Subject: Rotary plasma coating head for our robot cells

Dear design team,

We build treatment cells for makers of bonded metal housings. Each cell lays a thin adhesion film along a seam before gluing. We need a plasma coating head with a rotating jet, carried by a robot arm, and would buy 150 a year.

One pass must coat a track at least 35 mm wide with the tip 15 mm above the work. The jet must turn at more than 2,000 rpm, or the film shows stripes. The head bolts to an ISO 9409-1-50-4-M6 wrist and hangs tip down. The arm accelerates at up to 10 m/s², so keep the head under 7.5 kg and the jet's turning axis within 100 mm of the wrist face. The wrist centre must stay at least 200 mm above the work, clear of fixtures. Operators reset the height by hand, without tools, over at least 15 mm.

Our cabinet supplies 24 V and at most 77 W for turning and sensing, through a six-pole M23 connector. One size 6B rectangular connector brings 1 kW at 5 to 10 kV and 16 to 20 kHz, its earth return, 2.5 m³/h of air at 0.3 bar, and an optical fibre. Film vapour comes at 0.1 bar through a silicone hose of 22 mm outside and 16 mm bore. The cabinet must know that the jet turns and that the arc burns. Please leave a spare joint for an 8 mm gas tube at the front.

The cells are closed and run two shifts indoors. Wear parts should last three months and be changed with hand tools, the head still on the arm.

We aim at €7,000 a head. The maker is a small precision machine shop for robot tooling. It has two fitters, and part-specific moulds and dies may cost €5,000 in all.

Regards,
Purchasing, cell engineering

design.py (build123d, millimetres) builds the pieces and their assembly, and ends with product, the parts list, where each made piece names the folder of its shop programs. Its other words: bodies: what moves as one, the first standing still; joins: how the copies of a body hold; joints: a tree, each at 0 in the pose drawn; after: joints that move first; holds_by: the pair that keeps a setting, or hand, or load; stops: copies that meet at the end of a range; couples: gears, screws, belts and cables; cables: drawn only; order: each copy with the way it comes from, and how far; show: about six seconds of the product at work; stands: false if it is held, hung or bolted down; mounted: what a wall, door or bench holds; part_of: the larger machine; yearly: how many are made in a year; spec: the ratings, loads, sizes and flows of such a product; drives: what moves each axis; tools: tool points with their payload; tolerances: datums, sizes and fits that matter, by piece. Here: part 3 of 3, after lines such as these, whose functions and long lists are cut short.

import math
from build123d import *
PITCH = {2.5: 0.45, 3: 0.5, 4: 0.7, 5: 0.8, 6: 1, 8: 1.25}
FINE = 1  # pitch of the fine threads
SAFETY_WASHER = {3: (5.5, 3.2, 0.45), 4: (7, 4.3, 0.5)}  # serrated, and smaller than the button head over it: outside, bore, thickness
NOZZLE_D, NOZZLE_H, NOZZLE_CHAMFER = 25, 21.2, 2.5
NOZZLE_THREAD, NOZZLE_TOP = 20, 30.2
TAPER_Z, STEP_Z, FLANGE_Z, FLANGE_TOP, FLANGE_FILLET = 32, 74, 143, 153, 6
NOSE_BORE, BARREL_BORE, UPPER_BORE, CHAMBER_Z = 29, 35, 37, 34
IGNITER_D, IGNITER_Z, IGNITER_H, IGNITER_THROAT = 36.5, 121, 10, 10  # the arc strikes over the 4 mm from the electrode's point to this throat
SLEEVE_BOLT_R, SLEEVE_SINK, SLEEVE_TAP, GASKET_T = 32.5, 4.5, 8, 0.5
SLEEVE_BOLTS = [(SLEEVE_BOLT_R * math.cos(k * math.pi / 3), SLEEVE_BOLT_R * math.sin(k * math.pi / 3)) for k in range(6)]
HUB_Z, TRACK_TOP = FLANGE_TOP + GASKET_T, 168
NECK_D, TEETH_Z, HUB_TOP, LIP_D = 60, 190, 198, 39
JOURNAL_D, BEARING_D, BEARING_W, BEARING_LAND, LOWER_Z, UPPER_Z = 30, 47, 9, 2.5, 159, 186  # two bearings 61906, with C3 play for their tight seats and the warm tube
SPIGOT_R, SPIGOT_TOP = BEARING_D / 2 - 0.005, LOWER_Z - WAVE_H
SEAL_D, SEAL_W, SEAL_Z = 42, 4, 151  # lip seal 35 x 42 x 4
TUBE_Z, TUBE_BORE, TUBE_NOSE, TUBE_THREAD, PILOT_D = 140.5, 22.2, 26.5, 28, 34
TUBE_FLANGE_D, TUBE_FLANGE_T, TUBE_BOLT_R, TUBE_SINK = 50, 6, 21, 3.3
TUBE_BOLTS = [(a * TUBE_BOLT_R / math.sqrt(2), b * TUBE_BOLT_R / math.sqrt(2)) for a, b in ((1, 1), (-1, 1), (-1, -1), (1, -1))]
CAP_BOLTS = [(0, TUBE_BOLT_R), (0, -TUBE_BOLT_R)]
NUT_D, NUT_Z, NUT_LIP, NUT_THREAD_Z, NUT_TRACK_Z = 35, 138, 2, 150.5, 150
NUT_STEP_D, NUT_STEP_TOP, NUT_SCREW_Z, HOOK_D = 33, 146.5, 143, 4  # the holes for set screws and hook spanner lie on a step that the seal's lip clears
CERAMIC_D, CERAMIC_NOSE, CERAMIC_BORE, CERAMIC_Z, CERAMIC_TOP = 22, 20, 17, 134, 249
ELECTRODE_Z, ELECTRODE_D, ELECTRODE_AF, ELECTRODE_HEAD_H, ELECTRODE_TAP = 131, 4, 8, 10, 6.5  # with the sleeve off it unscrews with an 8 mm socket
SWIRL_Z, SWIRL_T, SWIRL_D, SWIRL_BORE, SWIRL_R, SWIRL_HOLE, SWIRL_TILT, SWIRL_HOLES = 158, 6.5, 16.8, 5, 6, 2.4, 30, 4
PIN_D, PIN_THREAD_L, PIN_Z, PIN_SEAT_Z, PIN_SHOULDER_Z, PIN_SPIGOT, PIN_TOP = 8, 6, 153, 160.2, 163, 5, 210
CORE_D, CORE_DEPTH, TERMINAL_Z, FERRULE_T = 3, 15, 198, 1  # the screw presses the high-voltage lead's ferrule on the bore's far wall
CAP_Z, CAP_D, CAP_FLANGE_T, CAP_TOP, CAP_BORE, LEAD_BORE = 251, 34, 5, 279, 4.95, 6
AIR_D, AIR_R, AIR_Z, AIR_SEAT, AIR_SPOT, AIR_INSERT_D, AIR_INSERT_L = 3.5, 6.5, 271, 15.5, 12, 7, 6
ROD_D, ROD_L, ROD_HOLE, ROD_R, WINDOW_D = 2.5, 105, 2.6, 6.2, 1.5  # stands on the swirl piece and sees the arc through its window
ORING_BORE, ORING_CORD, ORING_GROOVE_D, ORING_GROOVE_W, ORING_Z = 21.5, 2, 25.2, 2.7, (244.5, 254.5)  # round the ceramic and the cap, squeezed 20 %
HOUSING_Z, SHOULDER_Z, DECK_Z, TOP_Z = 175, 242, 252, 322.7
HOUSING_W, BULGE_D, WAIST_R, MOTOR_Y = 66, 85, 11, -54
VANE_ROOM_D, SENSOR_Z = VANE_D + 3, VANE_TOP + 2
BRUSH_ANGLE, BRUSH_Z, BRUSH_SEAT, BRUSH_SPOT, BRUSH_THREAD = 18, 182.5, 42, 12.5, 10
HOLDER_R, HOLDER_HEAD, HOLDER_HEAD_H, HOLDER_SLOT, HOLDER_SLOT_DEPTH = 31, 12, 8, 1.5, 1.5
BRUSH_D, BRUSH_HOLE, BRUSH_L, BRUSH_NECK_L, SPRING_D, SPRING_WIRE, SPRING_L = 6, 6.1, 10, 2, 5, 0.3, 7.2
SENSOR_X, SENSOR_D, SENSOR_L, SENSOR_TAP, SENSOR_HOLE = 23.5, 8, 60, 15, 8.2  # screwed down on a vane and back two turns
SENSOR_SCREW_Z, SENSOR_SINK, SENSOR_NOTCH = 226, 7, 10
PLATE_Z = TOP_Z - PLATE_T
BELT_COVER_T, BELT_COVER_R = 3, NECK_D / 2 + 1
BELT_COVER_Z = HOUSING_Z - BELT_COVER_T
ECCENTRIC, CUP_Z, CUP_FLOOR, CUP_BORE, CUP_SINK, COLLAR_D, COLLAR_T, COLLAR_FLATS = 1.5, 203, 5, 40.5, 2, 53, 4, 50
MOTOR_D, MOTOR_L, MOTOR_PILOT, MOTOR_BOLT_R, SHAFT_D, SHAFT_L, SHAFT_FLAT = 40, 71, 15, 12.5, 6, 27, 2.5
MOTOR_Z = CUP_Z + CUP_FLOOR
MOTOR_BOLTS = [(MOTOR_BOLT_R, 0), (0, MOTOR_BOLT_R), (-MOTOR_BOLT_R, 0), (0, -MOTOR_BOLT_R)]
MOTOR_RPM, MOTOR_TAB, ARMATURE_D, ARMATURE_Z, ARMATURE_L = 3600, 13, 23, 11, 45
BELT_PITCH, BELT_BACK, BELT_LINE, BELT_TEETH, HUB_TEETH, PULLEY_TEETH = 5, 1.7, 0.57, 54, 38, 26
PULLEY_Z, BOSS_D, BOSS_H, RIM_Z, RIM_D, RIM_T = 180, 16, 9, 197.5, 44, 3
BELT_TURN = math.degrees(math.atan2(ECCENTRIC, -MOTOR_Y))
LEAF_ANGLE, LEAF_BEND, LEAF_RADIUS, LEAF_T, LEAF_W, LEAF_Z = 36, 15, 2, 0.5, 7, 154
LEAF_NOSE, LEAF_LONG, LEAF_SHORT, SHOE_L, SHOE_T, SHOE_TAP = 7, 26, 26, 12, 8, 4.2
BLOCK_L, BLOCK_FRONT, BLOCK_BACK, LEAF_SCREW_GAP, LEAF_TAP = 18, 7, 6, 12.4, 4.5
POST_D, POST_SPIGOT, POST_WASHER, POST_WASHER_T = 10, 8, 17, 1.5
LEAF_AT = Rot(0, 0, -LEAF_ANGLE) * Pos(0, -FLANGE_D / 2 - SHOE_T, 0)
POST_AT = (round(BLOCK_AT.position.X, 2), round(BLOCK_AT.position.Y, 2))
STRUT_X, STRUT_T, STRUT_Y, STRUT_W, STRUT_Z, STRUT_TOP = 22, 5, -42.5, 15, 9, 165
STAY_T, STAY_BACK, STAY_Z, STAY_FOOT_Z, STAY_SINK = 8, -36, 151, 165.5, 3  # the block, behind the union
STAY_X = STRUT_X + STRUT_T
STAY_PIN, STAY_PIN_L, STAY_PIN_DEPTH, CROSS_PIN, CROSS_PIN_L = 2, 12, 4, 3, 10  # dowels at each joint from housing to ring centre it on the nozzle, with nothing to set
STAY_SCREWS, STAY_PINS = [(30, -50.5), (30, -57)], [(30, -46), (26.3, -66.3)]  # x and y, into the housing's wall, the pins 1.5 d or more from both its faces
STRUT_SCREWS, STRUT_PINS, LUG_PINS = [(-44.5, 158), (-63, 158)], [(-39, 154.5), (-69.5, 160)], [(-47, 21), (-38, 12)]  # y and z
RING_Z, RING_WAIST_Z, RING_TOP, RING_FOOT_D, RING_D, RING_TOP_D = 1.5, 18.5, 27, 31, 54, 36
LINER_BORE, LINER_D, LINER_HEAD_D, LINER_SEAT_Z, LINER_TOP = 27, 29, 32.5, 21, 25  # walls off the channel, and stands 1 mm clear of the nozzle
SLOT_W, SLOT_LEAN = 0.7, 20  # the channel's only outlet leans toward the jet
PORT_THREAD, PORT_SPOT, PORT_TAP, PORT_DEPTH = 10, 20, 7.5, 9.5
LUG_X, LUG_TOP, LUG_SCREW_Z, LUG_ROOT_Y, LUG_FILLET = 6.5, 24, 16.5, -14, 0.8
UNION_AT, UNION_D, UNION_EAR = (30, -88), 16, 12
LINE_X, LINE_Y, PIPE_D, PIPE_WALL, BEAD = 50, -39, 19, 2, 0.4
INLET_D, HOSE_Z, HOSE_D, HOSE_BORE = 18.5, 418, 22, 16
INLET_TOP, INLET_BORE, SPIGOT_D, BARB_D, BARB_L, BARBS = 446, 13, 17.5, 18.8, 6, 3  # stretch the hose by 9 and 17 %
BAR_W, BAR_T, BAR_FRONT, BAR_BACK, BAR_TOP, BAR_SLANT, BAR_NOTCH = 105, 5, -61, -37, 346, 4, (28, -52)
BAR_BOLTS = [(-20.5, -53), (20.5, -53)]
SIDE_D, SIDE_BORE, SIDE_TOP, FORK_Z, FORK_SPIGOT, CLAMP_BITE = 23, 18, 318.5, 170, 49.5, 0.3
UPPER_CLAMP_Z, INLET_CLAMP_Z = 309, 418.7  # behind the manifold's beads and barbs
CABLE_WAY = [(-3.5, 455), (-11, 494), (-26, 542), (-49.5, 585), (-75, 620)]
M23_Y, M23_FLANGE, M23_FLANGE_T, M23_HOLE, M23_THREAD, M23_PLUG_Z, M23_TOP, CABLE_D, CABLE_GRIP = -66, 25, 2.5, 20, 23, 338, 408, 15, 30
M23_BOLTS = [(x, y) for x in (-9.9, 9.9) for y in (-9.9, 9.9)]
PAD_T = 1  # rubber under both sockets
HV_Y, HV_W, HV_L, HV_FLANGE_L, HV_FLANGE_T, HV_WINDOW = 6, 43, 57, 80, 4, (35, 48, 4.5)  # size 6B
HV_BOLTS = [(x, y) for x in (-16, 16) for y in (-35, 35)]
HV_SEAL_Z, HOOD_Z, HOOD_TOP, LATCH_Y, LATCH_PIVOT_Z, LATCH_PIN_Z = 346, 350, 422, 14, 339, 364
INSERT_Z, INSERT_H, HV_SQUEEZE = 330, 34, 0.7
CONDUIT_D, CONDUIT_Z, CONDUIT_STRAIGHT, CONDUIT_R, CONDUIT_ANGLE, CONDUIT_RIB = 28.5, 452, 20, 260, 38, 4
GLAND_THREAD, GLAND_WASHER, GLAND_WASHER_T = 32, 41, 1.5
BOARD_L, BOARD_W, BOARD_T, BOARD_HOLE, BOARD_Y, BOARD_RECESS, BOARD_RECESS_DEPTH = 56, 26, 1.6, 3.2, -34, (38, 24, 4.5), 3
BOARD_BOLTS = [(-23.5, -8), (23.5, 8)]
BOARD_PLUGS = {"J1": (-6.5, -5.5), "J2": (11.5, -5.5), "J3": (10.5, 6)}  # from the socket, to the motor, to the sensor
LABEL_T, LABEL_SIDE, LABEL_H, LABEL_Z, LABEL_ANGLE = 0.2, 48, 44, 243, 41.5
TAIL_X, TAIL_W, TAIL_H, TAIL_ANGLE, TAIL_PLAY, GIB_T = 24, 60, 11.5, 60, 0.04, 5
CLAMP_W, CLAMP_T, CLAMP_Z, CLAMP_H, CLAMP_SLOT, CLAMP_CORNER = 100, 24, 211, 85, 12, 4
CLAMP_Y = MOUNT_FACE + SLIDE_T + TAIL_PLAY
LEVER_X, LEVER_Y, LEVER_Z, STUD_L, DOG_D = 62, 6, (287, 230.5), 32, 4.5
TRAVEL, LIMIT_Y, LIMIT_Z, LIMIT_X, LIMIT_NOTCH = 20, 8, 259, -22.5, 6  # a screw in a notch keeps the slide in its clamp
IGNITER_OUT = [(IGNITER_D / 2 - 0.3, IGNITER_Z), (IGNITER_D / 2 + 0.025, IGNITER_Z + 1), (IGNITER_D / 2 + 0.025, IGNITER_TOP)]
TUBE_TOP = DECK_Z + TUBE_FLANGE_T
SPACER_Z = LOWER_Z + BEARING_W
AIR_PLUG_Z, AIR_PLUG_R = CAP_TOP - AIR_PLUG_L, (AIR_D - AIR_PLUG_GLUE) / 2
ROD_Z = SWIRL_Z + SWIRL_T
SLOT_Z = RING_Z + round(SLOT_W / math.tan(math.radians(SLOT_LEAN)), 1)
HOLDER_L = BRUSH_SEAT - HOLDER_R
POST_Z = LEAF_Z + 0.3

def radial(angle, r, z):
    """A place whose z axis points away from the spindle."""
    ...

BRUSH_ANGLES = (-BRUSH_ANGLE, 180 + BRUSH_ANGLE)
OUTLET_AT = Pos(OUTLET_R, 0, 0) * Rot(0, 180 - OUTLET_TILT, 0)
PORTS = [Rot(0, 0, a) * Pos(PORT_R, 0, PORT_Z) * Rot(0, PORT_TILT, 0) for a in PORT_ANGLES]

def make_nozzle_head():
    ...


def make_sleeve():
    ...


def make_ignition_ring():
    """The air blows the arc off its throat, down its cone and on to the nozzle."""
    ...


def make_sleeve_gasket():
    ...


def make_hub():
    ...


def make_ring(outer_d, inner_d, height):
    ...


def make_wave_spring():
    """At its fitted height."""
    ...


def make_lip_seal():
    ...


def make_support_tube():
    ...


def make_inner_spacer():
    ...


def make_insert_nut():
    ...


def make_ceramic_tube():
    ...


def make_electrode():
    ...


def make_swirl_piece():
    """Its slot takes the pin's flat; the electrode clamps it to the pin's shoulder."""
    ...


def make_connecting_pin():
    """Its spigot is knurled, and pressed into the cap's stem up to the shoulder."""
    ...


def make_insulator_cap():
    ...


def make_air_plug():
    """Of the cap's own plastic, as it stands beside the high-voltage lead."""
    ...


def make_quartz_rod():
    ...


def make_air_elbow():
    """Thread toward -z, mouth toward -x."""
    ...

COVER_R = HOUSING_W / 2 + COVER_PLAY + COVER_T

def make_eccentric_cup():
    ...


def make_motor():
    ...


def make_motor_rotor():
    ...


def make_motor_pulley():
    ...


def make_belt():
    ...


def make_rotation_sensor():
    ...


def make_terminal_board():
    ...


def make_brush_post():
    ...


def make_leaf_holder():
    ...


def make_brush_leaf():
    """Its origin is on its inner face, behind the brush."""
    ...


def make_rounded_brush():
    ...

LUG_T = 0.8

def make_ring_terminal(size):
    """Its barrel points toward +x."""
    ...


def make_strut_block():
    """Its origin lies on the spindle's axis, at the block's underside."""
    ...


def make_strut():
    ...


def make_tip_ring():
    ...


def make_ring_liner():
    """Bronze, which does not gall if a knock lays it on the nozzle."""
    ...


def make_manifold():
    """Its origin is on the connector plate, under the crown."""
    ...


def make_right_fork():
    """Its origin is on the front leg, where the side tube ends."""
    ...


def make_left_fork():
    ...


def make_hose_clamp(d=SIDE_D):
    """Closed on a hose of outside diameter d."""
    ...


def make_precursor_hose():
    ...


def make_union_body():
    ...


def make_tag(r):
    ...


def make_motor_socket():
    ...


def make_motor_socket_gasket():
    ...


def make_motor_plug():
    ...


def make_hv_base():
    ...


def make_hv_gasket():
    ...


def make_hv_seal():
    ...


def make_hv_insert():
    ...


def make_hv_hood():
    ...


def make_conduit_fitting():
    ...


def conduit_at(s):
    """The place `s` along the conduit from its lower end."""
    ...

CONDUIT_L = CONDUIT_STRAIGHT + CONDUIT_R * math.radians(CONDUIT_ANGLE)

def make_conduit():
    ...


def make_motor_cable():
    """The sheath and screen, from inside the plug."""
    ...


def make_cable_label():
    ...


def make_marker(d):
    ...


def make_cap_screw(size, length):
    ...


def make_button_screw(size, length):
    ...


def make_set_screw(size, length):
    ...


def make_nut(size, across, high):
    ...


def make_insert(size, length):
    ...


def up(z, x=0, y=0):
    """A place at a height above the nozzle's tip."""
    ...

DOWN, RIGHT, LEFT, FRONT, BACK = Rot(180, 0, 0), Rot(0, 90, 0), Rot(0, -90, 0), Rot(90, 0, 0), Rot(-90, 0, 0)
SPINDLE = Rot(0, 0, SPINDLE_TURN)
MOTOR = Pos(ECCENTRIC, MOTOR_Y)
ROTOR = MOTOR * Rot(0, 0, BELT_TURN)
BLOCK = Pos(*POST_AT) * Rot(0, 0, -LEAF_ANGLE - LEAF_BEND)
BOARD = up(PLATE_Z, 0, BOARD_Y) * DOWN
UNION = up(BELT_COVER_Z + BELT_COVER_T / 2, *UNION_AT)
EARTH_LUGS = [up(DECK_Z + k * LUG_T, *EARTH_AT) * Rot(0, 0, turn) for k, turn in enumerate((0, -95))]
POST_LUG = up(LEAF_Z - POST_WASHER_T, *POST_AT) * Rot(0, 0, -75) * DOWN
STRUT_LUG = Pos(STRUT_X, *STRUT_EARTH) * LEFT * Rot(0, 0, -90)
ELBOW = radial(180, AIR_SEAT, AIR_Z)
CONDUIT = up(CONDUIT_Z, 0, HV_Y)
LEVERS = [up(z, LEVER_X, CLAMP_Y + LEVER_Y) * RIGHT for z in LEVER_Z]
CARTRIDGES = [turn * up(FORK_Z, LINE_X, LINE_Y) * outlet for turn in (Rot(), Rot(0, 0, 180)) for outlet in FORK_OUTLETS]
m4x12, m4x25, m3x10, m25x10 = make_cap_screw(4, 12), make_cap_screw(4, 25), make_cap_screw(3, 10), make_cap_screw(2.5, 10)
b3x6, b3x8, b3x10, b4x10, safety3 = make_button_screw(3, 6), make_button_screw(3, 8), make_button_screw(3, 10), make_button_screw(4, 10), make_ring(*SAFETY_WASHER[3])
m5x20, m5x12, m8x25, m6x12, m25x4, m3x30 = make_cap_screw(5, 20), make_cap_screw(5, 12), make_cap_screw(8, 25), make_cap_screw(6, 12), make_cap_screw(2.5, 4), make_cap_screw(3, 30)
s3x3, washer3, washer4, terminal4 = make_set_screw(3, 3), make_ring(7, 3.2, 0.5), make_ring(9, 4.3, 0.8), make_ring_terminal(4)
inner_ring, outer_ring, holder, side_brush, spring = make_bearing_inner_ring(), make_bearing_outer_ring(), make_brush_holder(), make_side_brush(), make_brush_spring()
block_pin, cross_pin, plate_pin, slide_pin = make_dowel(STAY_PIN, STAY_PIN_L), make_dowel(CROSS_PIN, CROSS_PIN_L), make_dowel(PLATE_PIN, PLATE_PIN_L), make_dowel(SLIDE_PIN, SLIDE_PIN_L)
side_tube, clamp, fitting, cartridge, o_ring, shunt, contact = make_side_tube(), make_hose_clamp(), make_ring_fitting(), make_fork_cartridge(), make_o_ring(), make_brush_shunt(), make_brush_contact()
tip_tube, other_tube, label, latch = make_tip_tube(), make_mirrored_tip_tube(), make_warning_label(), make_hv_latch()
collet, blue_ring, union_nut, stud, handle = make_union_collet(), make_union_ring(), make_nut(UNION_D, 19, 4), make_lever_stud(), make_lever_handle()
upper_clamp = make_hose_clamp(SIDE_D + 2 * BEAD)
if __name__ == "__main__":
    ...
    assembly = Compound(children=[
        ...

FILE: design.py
        up(TUBE_Z) * make_support_tube(),  # Support tube-1
        *[up(TUBE_TOP - TUBE_SINK, x, y) * m3x10 for x, y in TUBE_BOLTS],  # Tube screw
        *[up(z) * inner_ring for z in (LOWER_Z, UPPER_Z)],  # Bearing inner ring
        *[up(z) * outer_ring for z in (LOWER_Z, UPPER_Z)],  # Bearing outer ring
        up(SPIGOT_TOP) * make_wave_spring(),  # Wave spring-1
        up(SPACER_Z) * make_inner_spacer(),  # Inner spacer-1
        up(NUT_Z) * make_insert_nut(),  # Insert nut-1
        *[radial(a, TUBE_NOSE / 2 + 3, NUT_SCREW_Z) * s3x3 for a in (0, 180)],  # Nut set screw
        up(CERAMIC_Z) * make_ceramic_tube(),  # Ceramic tube-1
        *[up(z) * o_ring for z in ORING_Z],  # O-ring
        up(CAP_Z) * make_insulator_cap(),  # Insulator cap-1
        up(AIR_PLUG_Z, -AIR_R) * make_air_plug(),  # Air plug-1
        *[up(TUBE_TOP + CAP_FLANGE_T, x, y) * washer3 for x, y in CAP_BOLTS],  # Cap washer
        *[up(TUBE_TOP + CAP_FLANGE_T + 0.5, x, y) * m3x10 for x, y in CAP_BOLTS],  # Cap screw
        up(PIN_Z) * make_connecting_pin(),  # Connecting pin-1
        radial(180, FERRULE_T - CORE_D / 2 + 5, TERMINAL_Z) * make_set_screw(2.5, 5),  # Terminal screw-1
        up(SWIRL_Z) * make_swirl_piece(),  # Swirl piece-1
        up(ELECTRODE_Z) * make_electrode(),  # Electrode-1
        up(ROD_Z, ROD_R) * make_quartz_rod(),  # Quartz rod-1
        ELBOW * make_insert(6, AIR_INSERT_L),  # Air port insert-1
        ELBOW * make_air_elbow(),  # Air elbow-1
        SPINDLE * up(HUB_Z) * make_hub(),  # Hub-1
        SPINDLE * up(FLANGE_TOP) * make_sleeve_gasket(),  # Sleeve gasket-1
        SPINDLE * up(NOZZLE_H) * make_sleeve(),  # Sleeve-1
        up(IGNITER_Z) * make_ignition_ring(),  # Ignition ring-1
        up(SEAL_Z) * make_lip_seal(),  # Lip seal-1
        *[SPINDLE * up(FLANGE_Z + SLEEVE_SINK, x, y) * DOWN * m4x12 for x, y in SLEEVE_BOLTS],  # Sleeve screw
        SPINDLE * make_nozzle_head(),  # Nozzle head-1
        up(CUP_Z, 0, MOTOR_Y) * make_eccentric_cup(),  # Eccentric cup-1
        MOTOR * up(MOTOR_Z) * make_motor(),  # Motor-1
        ROTOR * up(MOTOR_Z) * make_motor_rotor(),  # Motor rotor-1
        *[MOTOR * up(CUP_Z + CUP_SINK, x, y) * DOWN * b3x8 for x, y in MOTOR_BOLTS],  # Motor screw
        ROTOR * up(PULLEY_Z) * make_motor_pulley(),  # Motor pulley-1
        ROTOR * radial(0, SHAFT_FLAT + 5, PULLEY_Z + BOSS_H / 2) * make_set_screw(4, 5),  # Pulley set screw-1
        Rot(0, 0, BELT_TURN) * up(TEETH_Z + 0.5) * make_belt(),  # Belt-1
        up(SENSOR_Z, SENSOR_X) * make_rotation_sensor(),  # Rotation sensor-1
        radial(0, SENSOR_X + SENSOR_D / 2 + 8, SENSOR_SCREW_Z) * make_set_screw(4, 8),  # Sensor set screw-1
        *[radial(a, HOLDER_R, BRUSH_Z) * holder for a in BRUSH_ANGLES],  # Brush holder
        *[radial(a, NECK_D / 2, BRUSH_Z) * side_brush for a in BRUSH_ANGLES],  # Side brush
        *[radial(a, NECK_D / 2 + BRUSH_L + BRUSH_NECK_L, BRUSH_Z) * shunt for a in BRUSH_ANGLES],  # Brush shunt
        *[radial(a, NECK_D / 2 + BRUSH_L, BRUSH_Z) * spring for a in BRUSH_ANGLES],  # Brush spring
        *[radial(a, NECK_D / 2 + BRUSH_L + SPRING_L, BRUSH_Z) * contact for a in BRUSH_ANGLES],  # Brush contact

        up(POST_Z, *POST_AT) * make_brush_post(),  # Brush post-1
        up(HOUSING_Z, *POST_AT) * make_ring(*SAFETY_WASHER[4]),  # Post lock washer-1
        up(HOUSING_Z + SAFETY_WASHER[4][2], *POST_AT) * b4x10,  # Post screw-1
        POST_LUG * Pos(0, 0, LUG_T) * b4x10,  # Post screw-2
        up(LEAF_Z - POST_WASHER_T, *POST_AT) * make_ring(POST_WASHER, 4.3, POST_WASHER_T),  # Post washer-1
        BLOCK * up(LEAF_Z) * make_leaf_holder(),  # Leaf holder-1
        LEAF_AT * up(LEAF_Z) * make_brush_leaf(),  # Brush leaf-1
        *[BLOCK * up(LEAF_Z + LEAF_W / 2, side * LEAF_SCREW_GAP / 2, -BLOCK_FRONT - LEAF_T) * FRONT * m25x4 for side in (-1, 1)],  # Leaf screw
        LEAF_AT * up(LEAF_Z) * make_rounded_brush(),  # Rounded brush-1
        LEAF_AT * up(LEAF_Z + LEAF_W / 2, 0, -LEAF_T) * FRONT * make_button_screw(3, 4),  # Brush screw-1
        *[lug * terminal4 for lug in (*EARTH_LUGS, POST_LUG)],  # Ring terminal M4
        STRUT_LUG * make_ring_terminal(5),  # Ring terminal M5-1
        EARTH_LUGS[1] * Pos(0, 0, LUG_T) * make_ring(9, 4.3, 0.5),  # Earth washer-1
        EARTH_LUGS[1] * Pos(0, 0, LUG_T + 0.5) * make_cap_screw(4, 10),  # Earth screw-1
        BOARD * make_terminal_board(),  # Terminal board-1
        *[BOARD * Pos(x, y, BOARD_T) * b3x6 for x, y in BOARD_BOLTS],  # Board screw
        up(TOP_Z, 0, M23_Y) * make_motor_socket_gasket(),  # Motor socket gasket-1
        up(TOP_Z + PAD_T, 0, M23_Y) * make_motor_socket(),  # Motor socket-1
        *[up(TOP_Z + PAD_T + M23_FLANGE_T, x, M23_Y + y) * m25x10 for x, y in M23_BOLTS],  # Socket screw
        up(M23_PLUG_Z, 0, M23_Y) * make_motor_plug(),  # Motor plug-1
        up(M23_TOP, 0, M23_Y) * make_motor_cable(),  # Motor cable-1
        up(M23_TOP, 0, M23_Y) * make_cable_label(),  # Cable label-1
        up(CABLE_WAY[0][1], CABLE_WAY[0][0], M23_Y) * Rot(0, -8, 0) * make_marker(CABLE_D),  # Cable marker-1
        up(TOP_Z, 0, HV_Y) * make_hv_gasket(),  # HV gasket-1
        up(TOP_Z + PAD_T, 0, HV_Y) * make_hv_base(),  # HV base-1
        up((HV_SEAL_Z + HOOD_Z) / 2, 0, HV_Y) * make_hv_seal(),  # HV seal-1
        up(INSERT_Z, 0, HV_Y) * make_hv_insert(),  # HV insert-1
        up(HOOD_Z, 0, HV_Y) * make_hv_hood(),  # HV hood-1
        *[up(LATCH_PIVOT_Z, 0, HV_Y) * Rot(0, 0, a) * Pos(0, -LATCH_Y) * latch for a in (0, 180)],  # HV latch
        *[up(TOP_Z + PAD_T + HV_FLANGE_T, x, HV_Y + y) * m4x12 for x, y in HV_BOLTS],  # HV screw
        up(HOOD_TOP, 0, HV_Y) * make_ring(GLAND_WASHER, GLAND_THREAD, GLAND_WASHER_T),  # Conduit washer-1
        up(HOOD_TOP + GLAND_WASHER_T, 0, HV_Y) * make_conduit_fitting(),  # Conduit fitting-1
        CONDUIT * make_conduit(),  # Conduit-1
        CONDUIT * conduit_at(15.5 * CONDUIT_RIB) * Rot(0, 0, 180) * make_marker(CONDUIT_D),  # Conduit marker-1
        up(STAY_Z) * make_strut_block(),  # Strut block-1
        *[up(STAY_Z, x, y) * DOWN * m3x30 for x, y in STAY_SCREWS],  # Block screw
        *[up(BELT_COVER_Z - STAY_PIN_DEPTH, x, y) * block_pin for x, y in STAY_PINS],  # Block pin
        Plane.YZ.offset(STRUT_X).location * make_strut(),  # Strut-1
        *[up(z, STAY_X + STAY_T - STAY_SINK, y) * RIGHT * b4x10 for y, z in STRUT_SCREWS],  # Strut screw
        *[up(z, STRUT_X, y) * RIGHT * cross_pin for y, z in STRUT_PINS],  # Strut pin
        STRUT_LUG * Pos(0, 0, LUG_T) * make_button_screw(5, 6),  # Strut earth screw-1
        make_tip_ring(),  # Tip ring-1
        up(RING_Z) * make_ring_liner(),  # Ring liner-1
        *[up(z, STAY_X, y) * LEFT * cross_pin for y, z in LUG_PINS],  # Ring pin
        up(LUG_SCREW_Z, STAY_X, STRUT_Y) * RIGHT * make_button_screw(5, 25),  # Ring screw-1
        up(LUG_SCREW_Z, LUG_X, STRUT_Y) * LEFT * make_nut(5, 8, 2.5),  # Ring nut-1
        *[port * fitting for port in PORTS],  # Ring fitting
        up(TOP_Z, 0, LINE_Y) * make_manifold(),  # Manifold-1
        *[up(TOP_Z + BAR_T, x, y) * washer4 for x, y in BAR_BOLTS],  # Manifold washer
        *[up(TOP_Z + BAR_T + 0.8, x, y) * m4x12 for x, y in BAR_BOLTS],  # Manifold screw
        up(HOSE_Z, 0, LINE_Y) * make_precursor_hose(),  # Precursor hose-1
        *[up(FORK_Z, side * LINE_X, LINE_Y) * side_tube for side in (-1, 1)],  # Side tube
        *[up(FORK_Z + 0.5, side * LINE_X, LINE_Y) * Rot(0, 0, 90 - side * 110) * clamp for side in (-1, 1)],  # Hose clamp
        *[up(UPPER_CLAMP_Z, side * LINE_X, LINE_Y) * Rot(0, 0, 90 - side * 110) * upper_clamp for side in (-1, 1)],  # Upper clamp
        up(INLET_CLAMP_Z, 0, LINE_Y) * make_hose_clamp(HOSE_D),  # Inlet clamp-1
        up(FORK_Z, -LINE_X, LINE_Y) * make_left_fork(),  # Left fork-1
        up(FORK_Z, LINE_X, LINE_Y) * make_right_fork(),  # Right fork-1
        *[place * cartridge for place in CARTRIDGES],  # Fork cartridge
        *[Rot(0, 0, a) * tip_tube for a in (0, 180)],  # Tip tube
        *[Rot(0, 0, a) * other_tube for a in (0, 180)],  # Mirrored tip tube
        UNION * make_union_body(),  # Union body-1
        *[UNION * way * Pos(0, 0, 12) * collet for way in (Rot(), DOWN)],  # Union collet
        *[UNION * way * Pos(0, 0, 16.5) * blue_ring for way in (Rot(), DOWN)],  # Union release ring
        *[UNION * way * Pos(0, 0, BELT_COVER_T / 2) * union_nut for way in (Rot(), DOWN)],  # Union nut
        *[up(LABEL_Z, 0, MOTOR_Y) * Rot(0, 0, side * LABEL_ANGLE) * label for side in (-1, 1)],  # Warning label
        up(TOP_Z - 10, 0, MOTOR_Y) * make_tag(COVER_R),  # Cover tag-1
        up(TOP_Z + 6.5, 0, M23_Y) * make_tag(M23_THREAD / 2),  # Socket tag-1
    ])


def copies(name, count):
    return [f"{name}-{k + 1}" for k in range(count)]


def made(folder, material, finish, **more):
    return {"folder": folder, "material": material, "finish": finish, **more}


def bought(name, material, finish, grams, *threads, **more):
    return {"bought": name, "material": material, "finish": finish, "grams": grams, **({"threads": list(threads)} if threads else {}), **more}


def thread(male, d, pitch, start, end):
    return {"male": male, "d": d, "pitch": pitch, "from": list(start), "to": list(end)}


def axial(male, d, pitch, z0, z1):
    return thread(male, d, pitch, (0, 0, z0), (0, 0, z1))


def screw(name, finish="stainless steel", **more):
    return {"bought": name, "finish": finish, **more}


def on(place, x=0, y=0, z=0):
    return list((place * Pos(x, y, z)).position)


def way_of(place, x=0, y=0, z=1):
    return list((place * Pos(x, y, z)).position - place.position)


def cable(d, finish, *through):
    return {"d": d, "finish": finish, "through": [["head", *(stop if isinstance(stop, tuple) else (stop,))] for stop in through]}


def put(names, way=None, travel=None, **more):
    return {"put": [names] if isinstance(names, str) else names, **({"from": list(way), "travel": travel} if way else {}), **more}


def plug_pin(name, offset=0):
    """Where a wire enters a plug of the terminal board."""
    x, y = BOARD_PLUGS[name]
    return on(BOARD, x + offset, y, BOARD_T + (7 if name == "J3" else 9.5))


def into(lug):
    """A wire's end in the barrel of a ring terminal."""
    return on(lug, 9, 0, 2), way_of(lug, -1, 0, 0)


def pigtail(x, z, r, angle, shift):
    """A turn of slack in a line that runs up from (x, 0), in the upright plane at `angle`; it ends `shift` beside its start."""
    place = up(z, x) * Rot(0, 0, angle)
    turn = [(on(place, r - r * math.cos(a), shift * a / math.tau, r * math.sin(a)), way_of(place, math.sin(a), shift / r / math.tau, math.cos(a))) for a in (k * math.pi / 4 for k in range(9))]
    return [*turn, (on(place, 0, shift, INSERT_Z - z), ABOVE)]


def in_conduit(d, finish, x, y):
    """A line from the plug's insert up the conduit to the high-voltage unit."""
    stops = [CONDUIT * conduit_at(s) for s in (0, CONDUIT_STRAIGHT, 0.33 * CONDUIT_L, 0.55 * CONDUIT_L, 0.78 * CONDUIT_L, CONDUIT_L)]
    return cable(d, finish, ([x, HV_Y + y, INSERT_Z + INSERT_H], ABOVE), ([x, HV_Y + y, HOOD_TOP - 10], ABOVE), *[(on(p, x, y), way_of(p)) for p in stops])


ABOVE, BELOW = [0, 0, 1], [0, 0, -1]
ALU, STEEL, SHEET = "aluminium 6061-T6", "stainless steel 303", "stainless steel 304"
GREY, BLACK, MILK, YELLOW = "#7b7e84 paint", "black plastic", "#e4e9ee plastic", "#f2c500 plastic"
DC_MOTOR = "DC motor 24 V 60 W, 40 x 71, 3600 rpm, 0.16 N m"
BEARING = "ball bearing 61906-2Z/C3 30 x 47 x 9, high-temperature grease"
HV_CONNECTOR = "latched modular connector size 6B: 10 kV contact, earth, air and fibre"
M23_SOCKET, UNION_UNIT, LEVER = "M23 flange socket 6-pole 24 V 10 A with gasket", "push-in bulkhead union 8 mm, M16 x 1", "adjustable clamp lever 40, M6 x 32 with dog point"
HV_PARTS = ["HV gasket-1", "HV base-1", "HV seal-1", "HV insert-1", "HV hood-1", *copies("HV latch", 2)]
UNION_PARTS = ["Union body-1", *copies("Union collet", 2), *copies("Union release ring", 2)]
TIP_TUBES = ["Tip tube-1", "Mirrored tip tube-2", "Tip tube-2", "Mirrored tip tube-1"]
BRUSH_UNIT = "copper-graphite slip ring brush 6 x 10 with neck and shunt"
RATIO = HUB_TEETH / PULLEY_TEETH

pieces = {
    "Clamp body": made("clamp_body", ALU, "#1b1c20 paint"),
    "Gib": made("gib", "brass C360", "brass"),
    "Slide plate": made("slide_plate", ALU, "aluminium"),
    "Housing": made("housing", ALU, "aluminium"),
    "Mounting plate": made("mounting_plate", ALU, "aluminium"),
    "Connector plate": made("connector_plate", ALU, "aluminium"),
    "Cover": made("cover", SHEET, "stainless steel"),
    "Belt cover": made("belt_cover", SHEET, "stainless steel"),
    "Support tube": made("support_tube", STEEL, "stainless steel", threads=[axial(True, TUBE_THREAD, FINE, NUT_THREAD_Z - TUBE_Z, LOWER_Z - 1.5 - TUBE_Z)]),
    "Inner spacer": made("inner_spacer", STEEL, "stainless steel"),
    "Insert nut": made("insert_nut", "stainless steel 420", "stainless steel", threads=[axial(False, TUBE_THREAD, FINE, LOWER_Z - NUT_Z, NUT_THREAD_Z - 1 - NUT_Z)]),
    "Insulator cap": made("insulator_cap", "PPSU", "#c9b48a plastic"),
    "Air plug": made("air_plug", "PPSU", "#c9b48a plastic"),
    "Connecting pin": made("connecting_pin", "brass C360", "brass", threads=[axial(True, 4, PITCH[4], 0, PIN_THREAD_L)]),
    "Swirl piece": made("swirl_piece", "brass C360", "brass"),
    "Electrode": made("electrode", "copper", "copper", threads=[axial(False, 4, PITCH[4], SWIRL_Z - ELECTRODE_Z, SWIRL_Z - ELECTRODE_Z - ELECTRODE_TAP)]),
    "Hub": made("hub", "stainless steel 430", "stainless steel"),
    "Sleeve gasket": made("sleeve_gasket", "copper", "copper"),
    "Sleeve": made("sleeve", STEEL, "stainless steel", threads=[axial(False, NOZZLE_THREAD, FINE, 0, CHAMBER_Z - NOZZLE_H)]),
    "Ignition ring": made("ignition_ring", STEEL, "stainless steel"),
    "Nozzle head": made("nozzle_head", "stainless steel 316", "stainless steel", threads=[axial(True, NOZZLE_THREAD, FINE, NOZZLE_TOP, NOZZLE_H + 2)]),
    "Eccentric cup": made("eccentric_cup", ALU, "aluminium"),
    "Motor pulley": made("motor_pulley", ALU, "aluminium"),
    "Brush holder": made("brush_holder", "brass C360", "nickel", threads=[axial(True, BRUSH_THREAD, FINE, 0, HOLDER_L - 2)]),
    "Brush spring": made("brush_spring", SHEET, "stainless steel"),
    "Brush post": made("brush_post", STEEL, "stainless steel"),
    "Leaf holder": made("leaf_holder", "brass C360", "brass"),
    "Brush leaf": made("brush_leaf", "phosphor bronze", "bronze", flexible=True),
    "Terminal board": made("terminal_board", "FR4", "green plastic"),
    "Strut block": made("strut_block", ALU, "aluminium"),
    "Strut": made("strut", SHEET, "stainless steel"),
    "Tip ring": made("tip_ring", "aluminium A356", "#74767a paint"),  # heat-resistant matt paint
    "Ring liner": made("ring_liner", "phosphor bronze", "bronze"),
    "Manifold": made("manifold", "PA12", GREY),
    "Left fork": made("left_fork", "PA12", GREY),
    "Right fork": made("right_fork", "PA12", GREY),
    "Motor": bought(DC_MOTOR, "steel", "blackened steel", 350, *[thread(False, 3, 0.5, (x, y, 0), (x, y, 6.5)) for x, y in MOTOR_BOLTS]),
    "Motor rotor": bought(DC_MOTOR, "steel", "steel", 130),
    "Belt": bought("toothed belt HTD 270-5M-6", "rubber", "black rubber", 6),
    "Bearing inner ring": bought(BEARING, "steel", "steel", 16),
    "Bearing outer ring": bought(BEARING, "steel", "steel", 33),
    "Wave spring": bought("wave spring washer 46.5 x 40 x 0.5, free height 3, 100 N at 1.5", "spring steel", "steel", 1.7),
    "Lip seal": bought("rotary seal 35 x 42 x 4, dry-running PTFE lip in an FKM jacket", "rubber FKM", "#5a3a2a rubber", 3),
    "Ceramic tube": bought("alumina insulator tube 22 x 17 x 115, ground outside and in the bore (+0.1 / 0), with a nose 20 x 6", "ceramic", "#f1ede2 plastic", 66),
    "Quartz rod": bought("quartz glass rod 2.5 x 105", "glass", "clear", 1.1),
    "O-ring": {"bought": "ORING 21.5x2", "material": "rubber FKM", "finish": "#3f6b4a rubber"},
    "Air elbow": bought("push-in elbow M6 for 6 mm tube", "brass", "nickel", 8, axial(True, 6, 1, 0, -4)),
    "Air port insert": screw("INSERT M6x6", "brass"),
    "Rotation sensor": bought("inductive proximity sensor M8 x 1 x 60, flush, 24 V PNP, factor 1, range 3 mm, 2 kHz", "stainless steel", "stainless steel", 16, axial(True, SENSOR_D, FINE, 0, SENSOR_L)),
    "Side brush": bought(BRUSH_UNIT, "graphite", "#3a302c plastic", 1),
    "Brush shunt": bought(BRUSH_UNIT, "copper", "copper", 0.06, flexible=True),
    "Brush contact": bought("contact disc 6 x 0.3 with crimp barrel, for a brush shunt of 0.9", "brass", "tin", 0.1),
    "Rounded brush": bought("carbon brush 12 x 7 x 8, rounded, with M3 insert", "graphite", "#26262a plastic", 1.5, thread(False, 3, 0.5, (0, 0, LEAF_W / 2), (0, SHOE_TAP, LEAF_W / 2))),
    "Ring terminal M4": bought("ring terminal M4, 2.5 mm2", "copper", "tin", 1),
    "Ring terminal M5": bought("ring terminal M5, 2.5 mm2", "copper", "tin", 1),
    "Motor socket": bought(M23_SOCKET, "brass", "nickel", 45, axial(True, M23_THREAD, FINE, M23_PLUG_Z - TOP_Z - PAD_T + 12, M23_PLUG_Z - TOP_Z - PAD_T)),
    "Motor socket gasket": bought(M23_SOCKET, "rubber NBR", "black rubber", 0.4),
    "Motor plug": bought("M23 cable plug 6-pole 24 V 10 A", "brass", "chrome", 105, axial(False, M23_THREAD, FINE, 0, 12)),
    "Motor cable": bought("screened motor and signal cable, 15 mm sheath", "TPU", "#f07a10 plastic", 45),
    "Cable marker": bought("cable marker sleeve with tie", "PA6", "#f0d9d6 plastic", 2, flexible=True),
    "Conduit marker": bought("conduit marker sleeve with tie", "PA6", "#f0d9d6 plastic", 2.5, flexible=True),
    "HV gasket": bought(HV_CONNECTOR, "rubber NBR", "black rubber", 2),
    "HV base": bought(HV_CONNECTOR, "aluminium", "#a4a9ad paint", 48),
    "HV seal": bought(HV_CONNECTOR, "rubber NBR", "black rubber", 3),
    "HV insert": bought(HV_CONNECTOR, "PC", "#b9bcbc plastic", 65),
    "HV hood": bought(HV_CONNECTOR, "aluminium", "#a4a9ad paint", 125, axial(False, GLAND_THREAD, 1.5, HOOD_TOP - HOOD_Z, HOOD_TOP - HOOD_Z - 8)),
    "HV latch": bought(HV_CONNECTOR, "stainless steel", "stainless steel", 20),
    "Conduit fitting": bought("conduit fitting M32 x 1.5 for NW 23", "PA6", "#22262c plastic", 30, axial(True, GLAND_THREAD, 1.5, -GLAND_WASHER_T, -8)),
    "Conduit washer": bought("sealing washer for M32, 41 x 32 x 1.5", "rubber NBR", "#3f8f8c rubber", 1),
    "Conduit": bought("screened corrugated conduit NW 23", "PA6", BLACK, 25),
    "Precursor hose": bought("silicone hose 22 x 16", "silicone", "#f3f4f6 plastic", 51, tube=HOSE_D),
    "Side tube": bought("silicone hose 23 x 18", "silicone", MILK, 27, tube=SIDE_D),
    "Tip tube": bought("PFA tube 8 x 6 x 93", "PFA", MILK, 4.5, flexible=True),
    "Mirrored tip tube": bought("PFA tube 8 x 6 x 93", "PFA", MILK, 4.5, flexible=True),
    "Hose clamp": bought("snap-grip hose clamp 23", "PA6", BLACK, 2),
    "Upper clamp": bought("snap-grip hose clamp 23", "PA6", BLACK, 2),
    "Inlet clamp": bought("snap-grip hose clamp 23", "PA6", BLACK, 2),
    "Ring fitting": bought("push-in fitting M10 x 1 for 8 mm tube, stainless, FKM seal", "stainless steel", "#dcdde0 paint", 17, axial(True, PORT_THREAD, FINE, 0, -6)),
    "Fork cartridge": bought("push-in cartridge 12 x 7 for 8 mm tube, FKM seal", "stainless steel", "stainless steel", 8),
    "Union body": bought(UNION_UNIT, "PBT", BLACK, 10, axial(True, UNION_D, FINE, 8.5, -8.5)),
    "Union collet": bought(UNION_UNIT, "brass", "nickel", 2),
    "Union release ring": bought(UNION_UNIT, "acetal", "#1790e8 plastic", 0.4),
    "Union nut": bought("thin nut M16 x 1, 19 across flats", "brass", "nickel", 4, axial(False, UNION_D, FINE, 0, 4)),
    "Lever stud": bought(LEVER, "steel", "blackened steel", 16, axial(True, 6, 1, 0, 5 - STUD_L)),
    "Lever handle": bought(LEVER, "zinc", "#c0241a paint", 26),
    "Warning label": bought("adhesive warning triangle 50", "PVC", YELLOW, 0.3),
    "Cover tag": bought("adhesive tag 21 x 8.5", "PET", "#f2e400 plastic", 0.05),
    "Socket tag": bought("adhesive wrap tag 21 x 8.5", "PET", "#f2e400 plastic", 0.05),
    "Cable label": bought("adhesive wrap label 14 wide", "PET", "#ece6ea plastic", 0.15),
    "Post washer": bought("large washer 4.3 x 17 x 1.5", "stainless steel", "stainless steel", 2.5),
    "Cover lock washer": bought("serrated safety lock washer S 3, 3.2 x 5.5 x 0.45", "stainless steel", "stainless steel", 0.05),
    "Post lock washer": bought("serrated safety lock washer S 4, 4.3 x 7 x 0.5", "stainless steel", "stainless steel", 0.09),
    "Wrist screw": screw("ISO4762 M6x12", hosted=True),
    "Wrist dowel": screw("ISO2338 6x12"),
    "Slide pin": screw("ISO2338 5x12"),
    "Plate pin": screw("ISO2338 4x10"),
    "Block pin": screw("ISO2338 2x12"),
    "Strut pin": screw("ISO2338 3x10"),
    "Ring pin": screw("ISO2338 3x10"),
    "Gib screw": screw("ISO4762 M3x20", "blackened steel"),
    "Gib washer": screw("DIN137 M3"),
    "Slide screw": screw("ISO4762 M8x25"),
    "Stop screw": screw("ISO4762 M4x12", "blackened steel"),
    "Limit screw": screw("ISO4762 M4x25", "blackened steel"),
    "Pinch screw": screw("ISO4762 M4x25"),
    "Mounting screw": screw("ISO4762 M5x20"),
    "Plate screw": screw("ISO4762 M5x12"),
    "Cover screw": screw("ISO7380 M3x6"),
    "Board screw": screw("ISO7380 M3x6"),
    "Belt cover screw": screw("ISO7380 M3x10"),
    "Tube screw": screw("ISO4762 M3x10"),
    "Cap screw": screw("ISO4762 M3x10"),
    "Cap washer": screw("ISO7089 M3"),
    "Nut set screw": screw("ISO4026 M3x3"),
    "Terminal screw": screw("ISO4026 M2.5x5"),
    "Sleeve screw": screw("ISO4762 M4x12"),
    "HV screw": screw("ISO4762 M4x12"),
    "Manifold screw": screw("ISO4762 M4x12"),
    "Manifold washer": screw("ISO7089 M4"),
    "Motor screw": screw("ISO7380 M3x8"),
    "Pulley set screw": screw("ISO4026 M4x5"),
    "Sensor set screw": bought("set screw M4 x 8 with nylon tip", "stainless steel", "stainless steel", 0.5, axial(True, 4, PITCH[4], 0, -8)),
    "Post screw": screw("ISO7380 M4x10"),
    "Leaf screw": screw("ISO4762 M2.5x4"),
    "Brush screw": screw("ISO7380 M3x4"),
    "Earth screw": screw("ISO4762 M4x10", "brass"),
    "Earth washer": screw("DIN137 M4"),
    "Socket screw": screw("ISO4762 M2.5x10"),
    "Block screw": screw("ISO4762 M3x30"),
    "Strut screw": screw("ISO7380 M4x10"),
    "Strut earth screw": screw("ISO7380 M5x6"),
    "Ring screw": screw("ISO7380 M5x25"),
    "Ring nut": screw("ISO4035 M5"),
}

CLAMP_PARTS = ["Clamp body-1", "Gib-1", "Gib washer-1", "Gib screw-1", "Wrist dowel-1", "Limit screw-1", *copies("Wrist screw", 4)]
SPINDLE_PARTS = ["Hub-1", "Sleeve-1", "Ignition ring-1", "Sleeve gasket-1", "Nozzle head-1", "Lip seal-1", "Wave spring-1", *copies("Bearing outer ring", 2), *copies("Sleeve screw", 6)]
ROTOR_PARTS = ["Motor rotor-1", "Motor pulley-1", "Pulley set screw-1"]
LEVER_PARTS = [[f"Lever stud-{k}", f"Lever handle-{k}"] for k in (1, 2)]
BRUSH_WAYS = [way_of(radial(a, 0, 0)) for a in BRUSH_ANGLES]

# Medium threadlocker goes on the steel set screws, on all screws of spindle and motor, and on those of strut, ring, gib, leaf brush and manifold.
HEAD_STEPS = [
    put("Housing-1"),
    put("Support tube-1", ABOVE, 120),
    put(copies("O-ring", 2), ABOVE, 20),
    put(copies("Tube screw", 4), ABOVE, 20),
    {"group": "hub", "steps": [
        put("Hub-1"),
        put(["Bearing inner ring-2", "Bearing outer ring-2"], BELOW, 50),
        put("Inner spacer-1", BELOW, 40),
        put(["Bearing inner ring-1", "Bearing outer ring-1"], BELOW, 20),
        put("Belt-1", ABOVE, 20)]},
    put("@hub", BELOW, 70),
    put("Ceramic tube-1", BELOW, 110),
    put("Insert nut-1", BELOW, 35),
    put("Nut set screw-1", (1, 0, 0), 30),
    put("Nut set screw-2", (-1, 0, 0), 30),
    {"group": "drive", "steps": [
        put("Eccentric cup-1"),
        put(["Motor-1", "Motor rotor-1"], ABOVE, 80),
        put(copies("Motor screw", 4), BELOW, 35),
        put("Motor pulley-1", BELOW, 25),
        put("Pulley set screw-1", way_of(ROTOR, 1, 0, 0), 25)]},
    put("@drive", ABOVE, 80),  # the pulley drops into the slack belt, and the cup is turned to tension it
    put("Pinch screw-1", (-1, 0, 0), 50),
    put("Rotation sensor-1", ABOVE, 60),
    put("Sensor set screw-1", (1, 0, 0), 25),
    {"group": "electrode stack", "steps": [
        put("Insulator cap-1"),
        put("Air port insert-1", (-1, 0, 0), 15),
        put("Air plug-1", ABOVE, 10),
        put("Connecting pin-1", BELOW, 20),
        put("Terminal screw-1", (-1, 0, 0), 15),  # on the high-voltage lead, pushed down the cap's bore
        put("Swirl piece-1", BELOW, 15),
        put("Electrode-1", BELOW, 10),
        put("Quartz rod-1", ABOVE, 120),
        put("Air elbow-1", (-1, 0, 0), 20)]},
    put("@electrode stack", ABOVE, 160),
    put(copies("Cap washer", 2), ABOVE, 30),
    put(copies("Cap screw", 2), ABOVE, 40),
    put("Wave spring-1", BELOW, 35),  # tip up: it lies in the hub's bore, on the bearing's outer ring
    {"group": "sleeve", "steps": [
        put("Sleeve-1"),
        put("Ignition ring-1", ABOVE, 40),
        put("Lip seal-1", ABOVE, 12),
        put("Sleeve gasket-1", ABOVE, 10),
        put("Nozzle head-1", BELOW, 15)]},
    put("@sleeve", BELOW, 35),
    put(copies("Sleeve screw", 6), BELOW, 20),
    *[step for k, way in enumerate(BRUSH_WAYS, 1) for step in (
        {"group": f"side brush {k}", "steps": [put([f"Side brush-{k}", f"Brush shunt-{k}"]), put(f"Brush spring-{k}", way, 10), put(f"Brush contact-{k}", way, 5), put(f"Brush holder-{k}", way, 22)]},
        put(f"@side brush {k}", way, 25))],
    *[put(name, ABOVE, 50) for name in ("Ring terminal M4-1", "Ring terminal M4-2", "Earth washer-1", "Earth screw-1")],
    {"group": "belt cover", "steps": [
        put("Belt cover-1"),
        put("Brush post-1", BELOW, 10),
        put("Post lock washer-1", ABOVE, 15),
        put("Post screw-1", ABOVE, 15),
        put("Leaf holder-1", BELOW, 20),
        put("Post washer-1", BELOW, 10),
        put("Ring terminal M4-3", BELOW, 10),
        put("Post screw-2", BELOW, 15),
        put("Brush leaf-1", BELOW, 15),
        put(copies("Leaf screw", 2), way_of(BLOCK, 0, -1, 0), 30),
        put("Rounded brush-1", BELOW, 15),
        put("Brush screw-1", way_of(LEAF_AT, 0, -1, 0), 20),
        put(UNION_PARTS, ABOVE, 25),
        put("Union nut-1", ABOVE, 25),
        put("Union nut-2", BELOW, 25)]},
    put("@belt cover", path=[[0, 0, -2.6], [0, -95, 0]]),
    put(copies("Belt cover screw", 2), BELOW, 30),
    put("Mounting plate-1", (0, 1, 0), 20),
    put(copies("Mounting screw", 4), (0, 1, 0), 35),
    put(copies("Plate pin", 2), ABOVE, 10),
    put(copies("Slide pin", 2), (0, 1, 0), 10),
    {"group": "connector plate", "steps": [
        put("Connector plate-1"),
        put("Terminal board-1", BELOW, 10),
        put(copies("Board screw", 2), BELOW, 15),
        put(["Motor socket-1", "Motor socket gasket-1"], ABOVE, 15),
        put(copies("Socket screw", 4), ABOVE, 40)]},
    put("@connector plate", ABOVE, 20),
    put(copies("Plate screw", 2), ABOVE, 25),
    put(HV_PARTS, ABOVE, 30),  # lead and fibre are drawn up through the window by their slack, and clicked into the insert first
    put(copies("HV screw", 4), ABOVE, 110),
    put("Cover-1", (0, -1, 0), 140),
    *[put(copies(name, 8)[first:first + 4], (side, 0, 0), 20) for side, first in ((-1, 0), (1, 4)) for name in ("Cover lock washer", "Cover screw")],
    put([*copies("Warning label", 2), "Cover tag-1", "Socket tag-1"], (0, -1, 0), 30),
    {"group": "tip ring", "steps": [
        put("Tip ring-1"),
        put("Ring liner-1", ABOVE, 30),
        *[put(f"Ring fitting-{k}", way_of(port), 15) for k, port in enumerate(PORTS, 1)],
        put("Strut-1", (1, 0, 0), 15),
        put(copies("Ring pin", 2), (1, 0, 0), 15),
        put("Ring screw-1", (1, 0, 0), 35),
        put("Ring nut-1", (-1, 0, 0), 40),
        put(copies("Strut pin", 2), (1, 0, 0), 10),
        put("Strut block-1", (1, 0, 0), 15),
        put(copies("Strut screw", 2), (1, 0, 0), 20),
        put(copies("Block pin", 2), ABOVE, 10)]},
    put("@tip ring", BELOW, 45),
    put(copies("Block screw", 2), BELOW, 35),
    put("Ring terminal M5-1", BELOW, 20),
    put("Strut earth screw-1", (-1, 0, 0), 15),
    {"group": "slide", "steps": [put("Slide plate-1"), put(copies("Stop screw", 2), (0, -1, 0), 15)]},
    put("@slide", (0, 1, 0), 15),
    put(copies("Slide screw", 2), (0, 1, 0), 40),
    put("Manifold-1", ABOVE, 125),
    put(copies("Manifold washer", 2), (0, -1, 0), 40),
    put(copies("Manifold screw", 2), ABOVE, 20),
    *[step for k, side, first in ((1, "Left", 3), (2, "Right", 1)) for step in (
        {"group": f"side line {k}", "steps": [
            put(f"{side} fork-1"),
            put(copies("Fork cartridge", 4)[first - 1:first + 1], way_of(CARTRIDGES[first - 1]), 15),
            put(f"Side tube-{k}", ABOVE, 55),
            put(f"Hose clamp-{k}", ABOVE, 150),
            put(f"Upper clamp-{k}", ABOVE, 15)]},
        put(f"@side line {k}", path=[[0, 0, -17], [60 if side == "Right" else -60, 0, 0]]))],
    put(TIP_TUBES, in_place="threaded"),  # bowed, and pushed into the fittings at both ends
    put("Conduit washer-1", ABOVE, 10),
    put("Conduit fitting-1", ABOVE, 20),
]
# The clamp is bolted to the robot's wrist first, and the finished head is lowered into it.
order = [
    put("Clamp body-1"),
    put("Wrist dowel-1", (0, 1, 0), 15),
    put(copies("Wrist screw", 4), (0, -1, 0), 40),
    put("Gib-1", ABOVE, 100),
    put("Gib washer-1", (1, 0, 0), 10),
    put("Gib screw-1", (1, 0, 0), 25),
    *[put(parts, (1, 0, 0), 25) for parts in LEVER_PARTS],
    {"group": "head", "steps": HEAD_STEPS},
    put("@head", path=[[0, 0, 95], [0, -30, 0]]),
    put("Limit screw-1", (-1, 0, 0), 30),
    put("Conduit-1", ABOVE, 25),
    {"group": "vapour hose", "steps": [put("Precursor hose-1"), put("Inlet clamp-1", BELOW, 12)]},
    put("@vapour hose", ABOVE, 30),
    put("Motor plug-1", ABOVE, 20),
    put("Motor cable-1", ABOVE, 35),
    put("Cable label-1", in_place="wound"),
    put(["Cable marker-1", "Conduit marker-1"], in_place="tied"),
]


def names_in(steps):
    return [name for step in steps for name in (names_in(step["steps"]) if "group" in step else step["put"]) if name[0] != "@"]


# Rails, all from the cabinet, whose two-channel stop circuit cuts motor and generator:
#   0 to 24 V from the fused motor controller, which must be set to limit the motor to 3 A: orange cable, M23 socket, J1.1 and J1.2, J2, motor
#   24 V 20 mA from the control supply, which stays on in a stop: orange cable, M23 socket, J1.3 and J1.4, fuse and filter, J3, rotation sensor
#   the sensor's signal: J3, J1.5, M23 socket, orange cable; the socket's sixth pole is earth
#   5 to 10 kV, 16 to 20 kHz, 1 kW from the high-voltage unit: conduit, HV insert, connecting pin, electrode
#   its return: arc, sleeve, hub, three brushes (two by their shunts, the leaf's by way of the belt cover), housing, earth screw, HV insert, conduit
#   air 2.5 m3/h: conduit, HV insert, air elbow; light signal: quartz rod, fibre, HV insert, conduit
SOCKET_Z = TOP_Z + PAD_T - 9
cables = [
    cable(8, "grey plastic", ([0, M23_Y, M23_TOP - CABLE_GRIP], ABOVE), ([0, M23_Y, M23_TOP], ABOVE), *[[x, M23_Y, z] for x, z in CABLE_WAY]),
    *[cable(d, finish, ([x, M23_Y + 3, SOCKET_Z], BELOW), ([(x + plug_pin("J1", pin)[0]) / 2, -45, 286], [0, 1, 0]), (plug_pin("J1", pin), ABOVE))
      for d, finish, x, pin in ((1.8, "red plastic", -5, -7.9), (1.8, "blue plastic", -2, -4), (2.6, "grey plastic", 2, 4))],
    cable(1.8, "red plastic", (plug_pin("J2", -2), BELOW), ([6, -37, 286], [-0.4, -1, 0]), ([-2, -52, 283], [-1, -0.3, 0]), ([ECCENTRIC - MOTOR_TAB + 0.4, MOTOR_Y, 283], [-1, 0, 0])),
    cable(1.8, "blue plastic", (plug_pin("J2", 2), BELOW), ([23, -37, 285], [0.6, -1, 0]), ([25, -48, 283], [-0.4, -1, 0]), ([ECCENTRIC + MOTOR_TAB + 0.4, MOTOR_Y, 283], [-1, 0, 0])),
    cable(2.6, BLACK, ([SENSOR_X, 0, SENSOR_Z + SENSOR_L], ABOVE), ([23.5, -11.5, 283], [-0.3, -0.8, 0.4]), ([16.5, -25.5, 286.5], [-0.6, -0.9, 0.2]), (plug_pin("J3"), ABOVE)),
    cable(2.4, "#9dbb21 plastic", ([-4, M23_Y - 3, SOCKET_Z], BELOW), ([-24, -60, 286], [-0.4, 0.3, -1]), ([-27, -55, 268], [0, 0.1, -1]), into(EARTH_LUGS[1])),
    cable(2.4, "#9dbb21 plastic", ([-8, -13, INSERT_Z], BELOW), ([-8, -14, 308], [0, -0.2, -1]), ([-4, -26, 268], [0, -0.15, -1]), into(EARTH_LUGS[0])),
    cable(2, "#e8d21a plastic", (on(POST_LUG, 9, 0, 2), way_of(POST_LUG, 1, 0, 0)), ([14.1, -75, 150.3], [0.3, -1, -0.15]), ([17.7, -80, 145.2], [0.45, 0, -1]), ([20, -73.5, 140.3], [0.05, 1, -0.05]), into(STRUT_LUG)),
    cable(5, "#b3261e rubber", ([0, 0, PIN_TOP], ABOVE), ([0, 0, CAP_TOP], ABOVE), *pigtail(0, 298, 16, 50, 6)),
    cable(6, "#2b7fd0 plastic", ([-13, -3, INSERT_Z], BELOW), ([-14, -2.5, PLATE_Z], [-0.25, 0.1, -1]), (on(ELBOW, -15, 0, 8), BELOW), (on(ELBOW, -3, 0, 8), BELOW)),  # pushed into the elbow last
    cable(2.2, BLACK, ([ROD_R, 0, ROD_Z + ROD_L], ABOVE), ([ROD_R, 0, CAP_TOP], ABOVE), *pigtail(ROD_R, 299, 10, -60, 3)),  # the fibre, bonded into the cap on the rod's end
    in_conduit(5, "#b3261e rubber", 4, -4), in_conduit(6, "#2b7fd0 plastic", -5, 0), in_conduit(2.4, "#9dbb21 plastic", 1, 6), in_conduit(2.2, BLACK, 6, 3),
]

product = {
    "name": "Rotary plasma coating head",
    "yearly": 150,
    "part_of": "plasma treatment cell with an industrial robot arm",
    "stands": False,
    "mounted": ["Clamp body-1", *copies("Wrist screw", 4)],
    "pieces": pieces,
    "bodies": {
        "wrist clamp": CLAMP_PARTS,
        "upper lever": LEVER_PARTS[0],
        "lower lever": LEVER_PARTS[1],
        "head": [name for name in names_in(order) if name not in CLAMP_PARTS + SPINDLE_PARTS + ROTOR_PARTS + LEVER_PARTS[0] + LEVER_PARTS[1]],
        "spindle": SPINDLE_PARTS,
        "motor rotor": ROTOR_PARTS,
    },

    "joins": [
        ["Wrist dowel-1", "Clamp body-1", "press"], ["Ignition ring-1", "Sleeve-1", "press"], ["Ring liner-1", "Tip ring-1", "press"],
        *[[pin, seat, "press"] for name, seat in (("Slide pin", "Mounting plate-1"), ("Plate pin", "Mounting plate-1"), ("Block pin", "Strut block-1"), ("Strut pin", "Strut-1"), ("Ring pin", "Strut-1"))
          for pin in copies(name, 2)],
        *[[f"Brush contact-{k}", f"Brush shunt-{k}", "crimp"] for k in (1, 2)],  # brush, spring and contact are changed as one; the holder is used again
        ["Eccentric cup-1", "Housing-1", "clamp"], ["Lip seal-1", "Sleeve-1", "press"], ["Bearing outer ring-2", "Hub-1", "press"],
        ["Connecting pin-1", "Insulator cap-1", "press"],
        ["Quartz rod-1", "Insulator cap-1", "glue"],  # clear two-part silicone, which seals it and gives as the cap grows
        ["Air plug-1", "Insulator cap-1", "glue"],  # two-part epoxy, which also seals it
        ["Air port insert-1", "Insulator cap-1", "press"],  # set in hot
        ["Motor cable-1", "Motor plug-1", "crimp"],  # the cores are crimped, the plug's gland grips the sheath
        ["Cable marker-1", "Motor cable-1", "tie"], ["Conduit marker-1", "Conduit-1", "tie"],
        ["Conduit-1", "Conduit fitting-1", "snap"], ["Precursor hose-1", "Manifold-1", "press"], ["Precursor hose-1", "Inlet clamp-1", "clamp"],
        *[[f"Side tube-{k}", other, how] for k, side in ((1, "Left"), (2, "Right"))
          for other, how in (("Manifold-1", "press"), (f"{side} fork-1", "press"), (f"Hose clamp-{k}", "clamp"), (f"Upper clamp-{k}", "clamp"))],
        # The fittings' collets grip the tip tubes and let go at a push
        *[[tube, end, "press"] for k, (tube, port) in enumerate(zip(TIP_TUBES, (4, 1, 2, 3)), 1) for end in (f"Fork cartridge-{k}", f"Ring fitting-{port}")],
        *[[cartridge, f"{side} fork-1", "glue"] for cartridge, side in zip(copies("Fork cartridge", 4), ("Right", "Right", "Left", "Left"))],
        *[[label, "Cover-1", "glue"] for label in (*copies("Warning label", 2), "Cover tag-1")], ["Socket tag-1", "Motor socket-1", "glue"], ["Cable label-1", "Motor cable-1", "glue"],
    ],
    "joints": [
        # The upper handle swings until it nears the lower one; with the handles ratcheted, both studs screw right out
        *[{"name": name, "type": "screw", "pitch": 1, "on": "wrist clamp", "moves": name, "at": on(place), "axis": [1, 0, 0], "range": [0, turn]}
          for name, place, turn in zip(("upper lever", "lower lever"), LEVERS, (150, 360))],
        {"name": "height", "type": "slide", "on": "wrist clamp", "moves": "head", "at": [0, CLAMP_Y + TAIL_H / 2, CLAMP_Z + CLAMP_H / 2], "axis": ABOVE, "range": [0, TRAVEL],
         "after": {"upper lever": 90, "lower lever": 90}, "holds_by": ["Gib-1", "Slide plate-1"]},
        {"name": "spindle", "type": "hinge", "on": "head", "moves": "spindle", "at": [0, 0, SPACER_Z], "axis": ABOVE},
        {"name": "motor", "type": "hinge", "on": "head", "moves": "motor rotor", "at": [ECCENTRIC, MOTOR_Y, MOTOR_Z], "axis": ABOVE},
    ],
    "stops": [{"joint": "height", "at": 0, "between": ["Stop screw-1", "Clamp body-1"]}, {"joint": "height", "at": TRAVEL, "between": ["Slide plate-1", "Limit screw-1"]}],
    "couples": [{"follows": "motor", "drive": "spindle", "between": ["Motor pulley-1", "Hub-1"], "belt": "Belt-1"}],
    "drives": [{"joint": "spindle", "by": ["Motor-1", "Motor rotor-1"], "rated": 0.21, "peak": 0.21, "speed": round(6 * MOTOR_RPM / RATIO), "brake": False}],
    "tools": [{"on": "Nozzle head-1", "at": [0, 0, 0], "payload_kg": 0}],
    "tolerances": {  # the ignition ring is tight in every sleeve
        "Sleeve": {"features": [{"at": [IGNITER_D / 2, 0, IGNITER_Z + IGNITER_H / 2 - NOZZLE_H], "size": "H7"}]},
        "Ignition ring": {"features": [{"at": [IGNITER_OUT[-1][0], 0, IGNITER_H / 2], "size": "h6"}]},
    },
    "cables": cables,
    "order": order,
    "show": [
        {"move": {"upper lever": 90, "lower lever": 90}, "seconds": 0.7},
        {"move": {"height": 15}, "seconds": 1},
        {"move": {"upper lever": 0, "lower lever": 0}, "seconds": 0.7},
        {"move": {"spindle": 1800}, "seconds": 4, "steady": True},
    ],
    "spec": {
        "grams": 6200,
        "volts": 24,
        "watts": 77,  # the motor and sensor; the arc's 1 kW at 5 to 10 kV has its own supply
        "mates": [["Clamp body-1", "PCD 50"]],
        "flows": [
            {"of": "air", "bar": 0.3, "in": on(ELBOW, z=1), "out": on(SPINDLE * OUTLET_AT, z=-3), "bore": SWIRL_HOLE},
            {"of": "air", "bar": 0.1, "in": [0, LINE_Y, INLET_TOP + 5], "out": [(LINER_D + SLOT_W) / 2, 0, SLOT_Z], "bore": SLOT_W},  # with the precursor's vapour, to the mouth of the ring's slot
        ],
    },
}
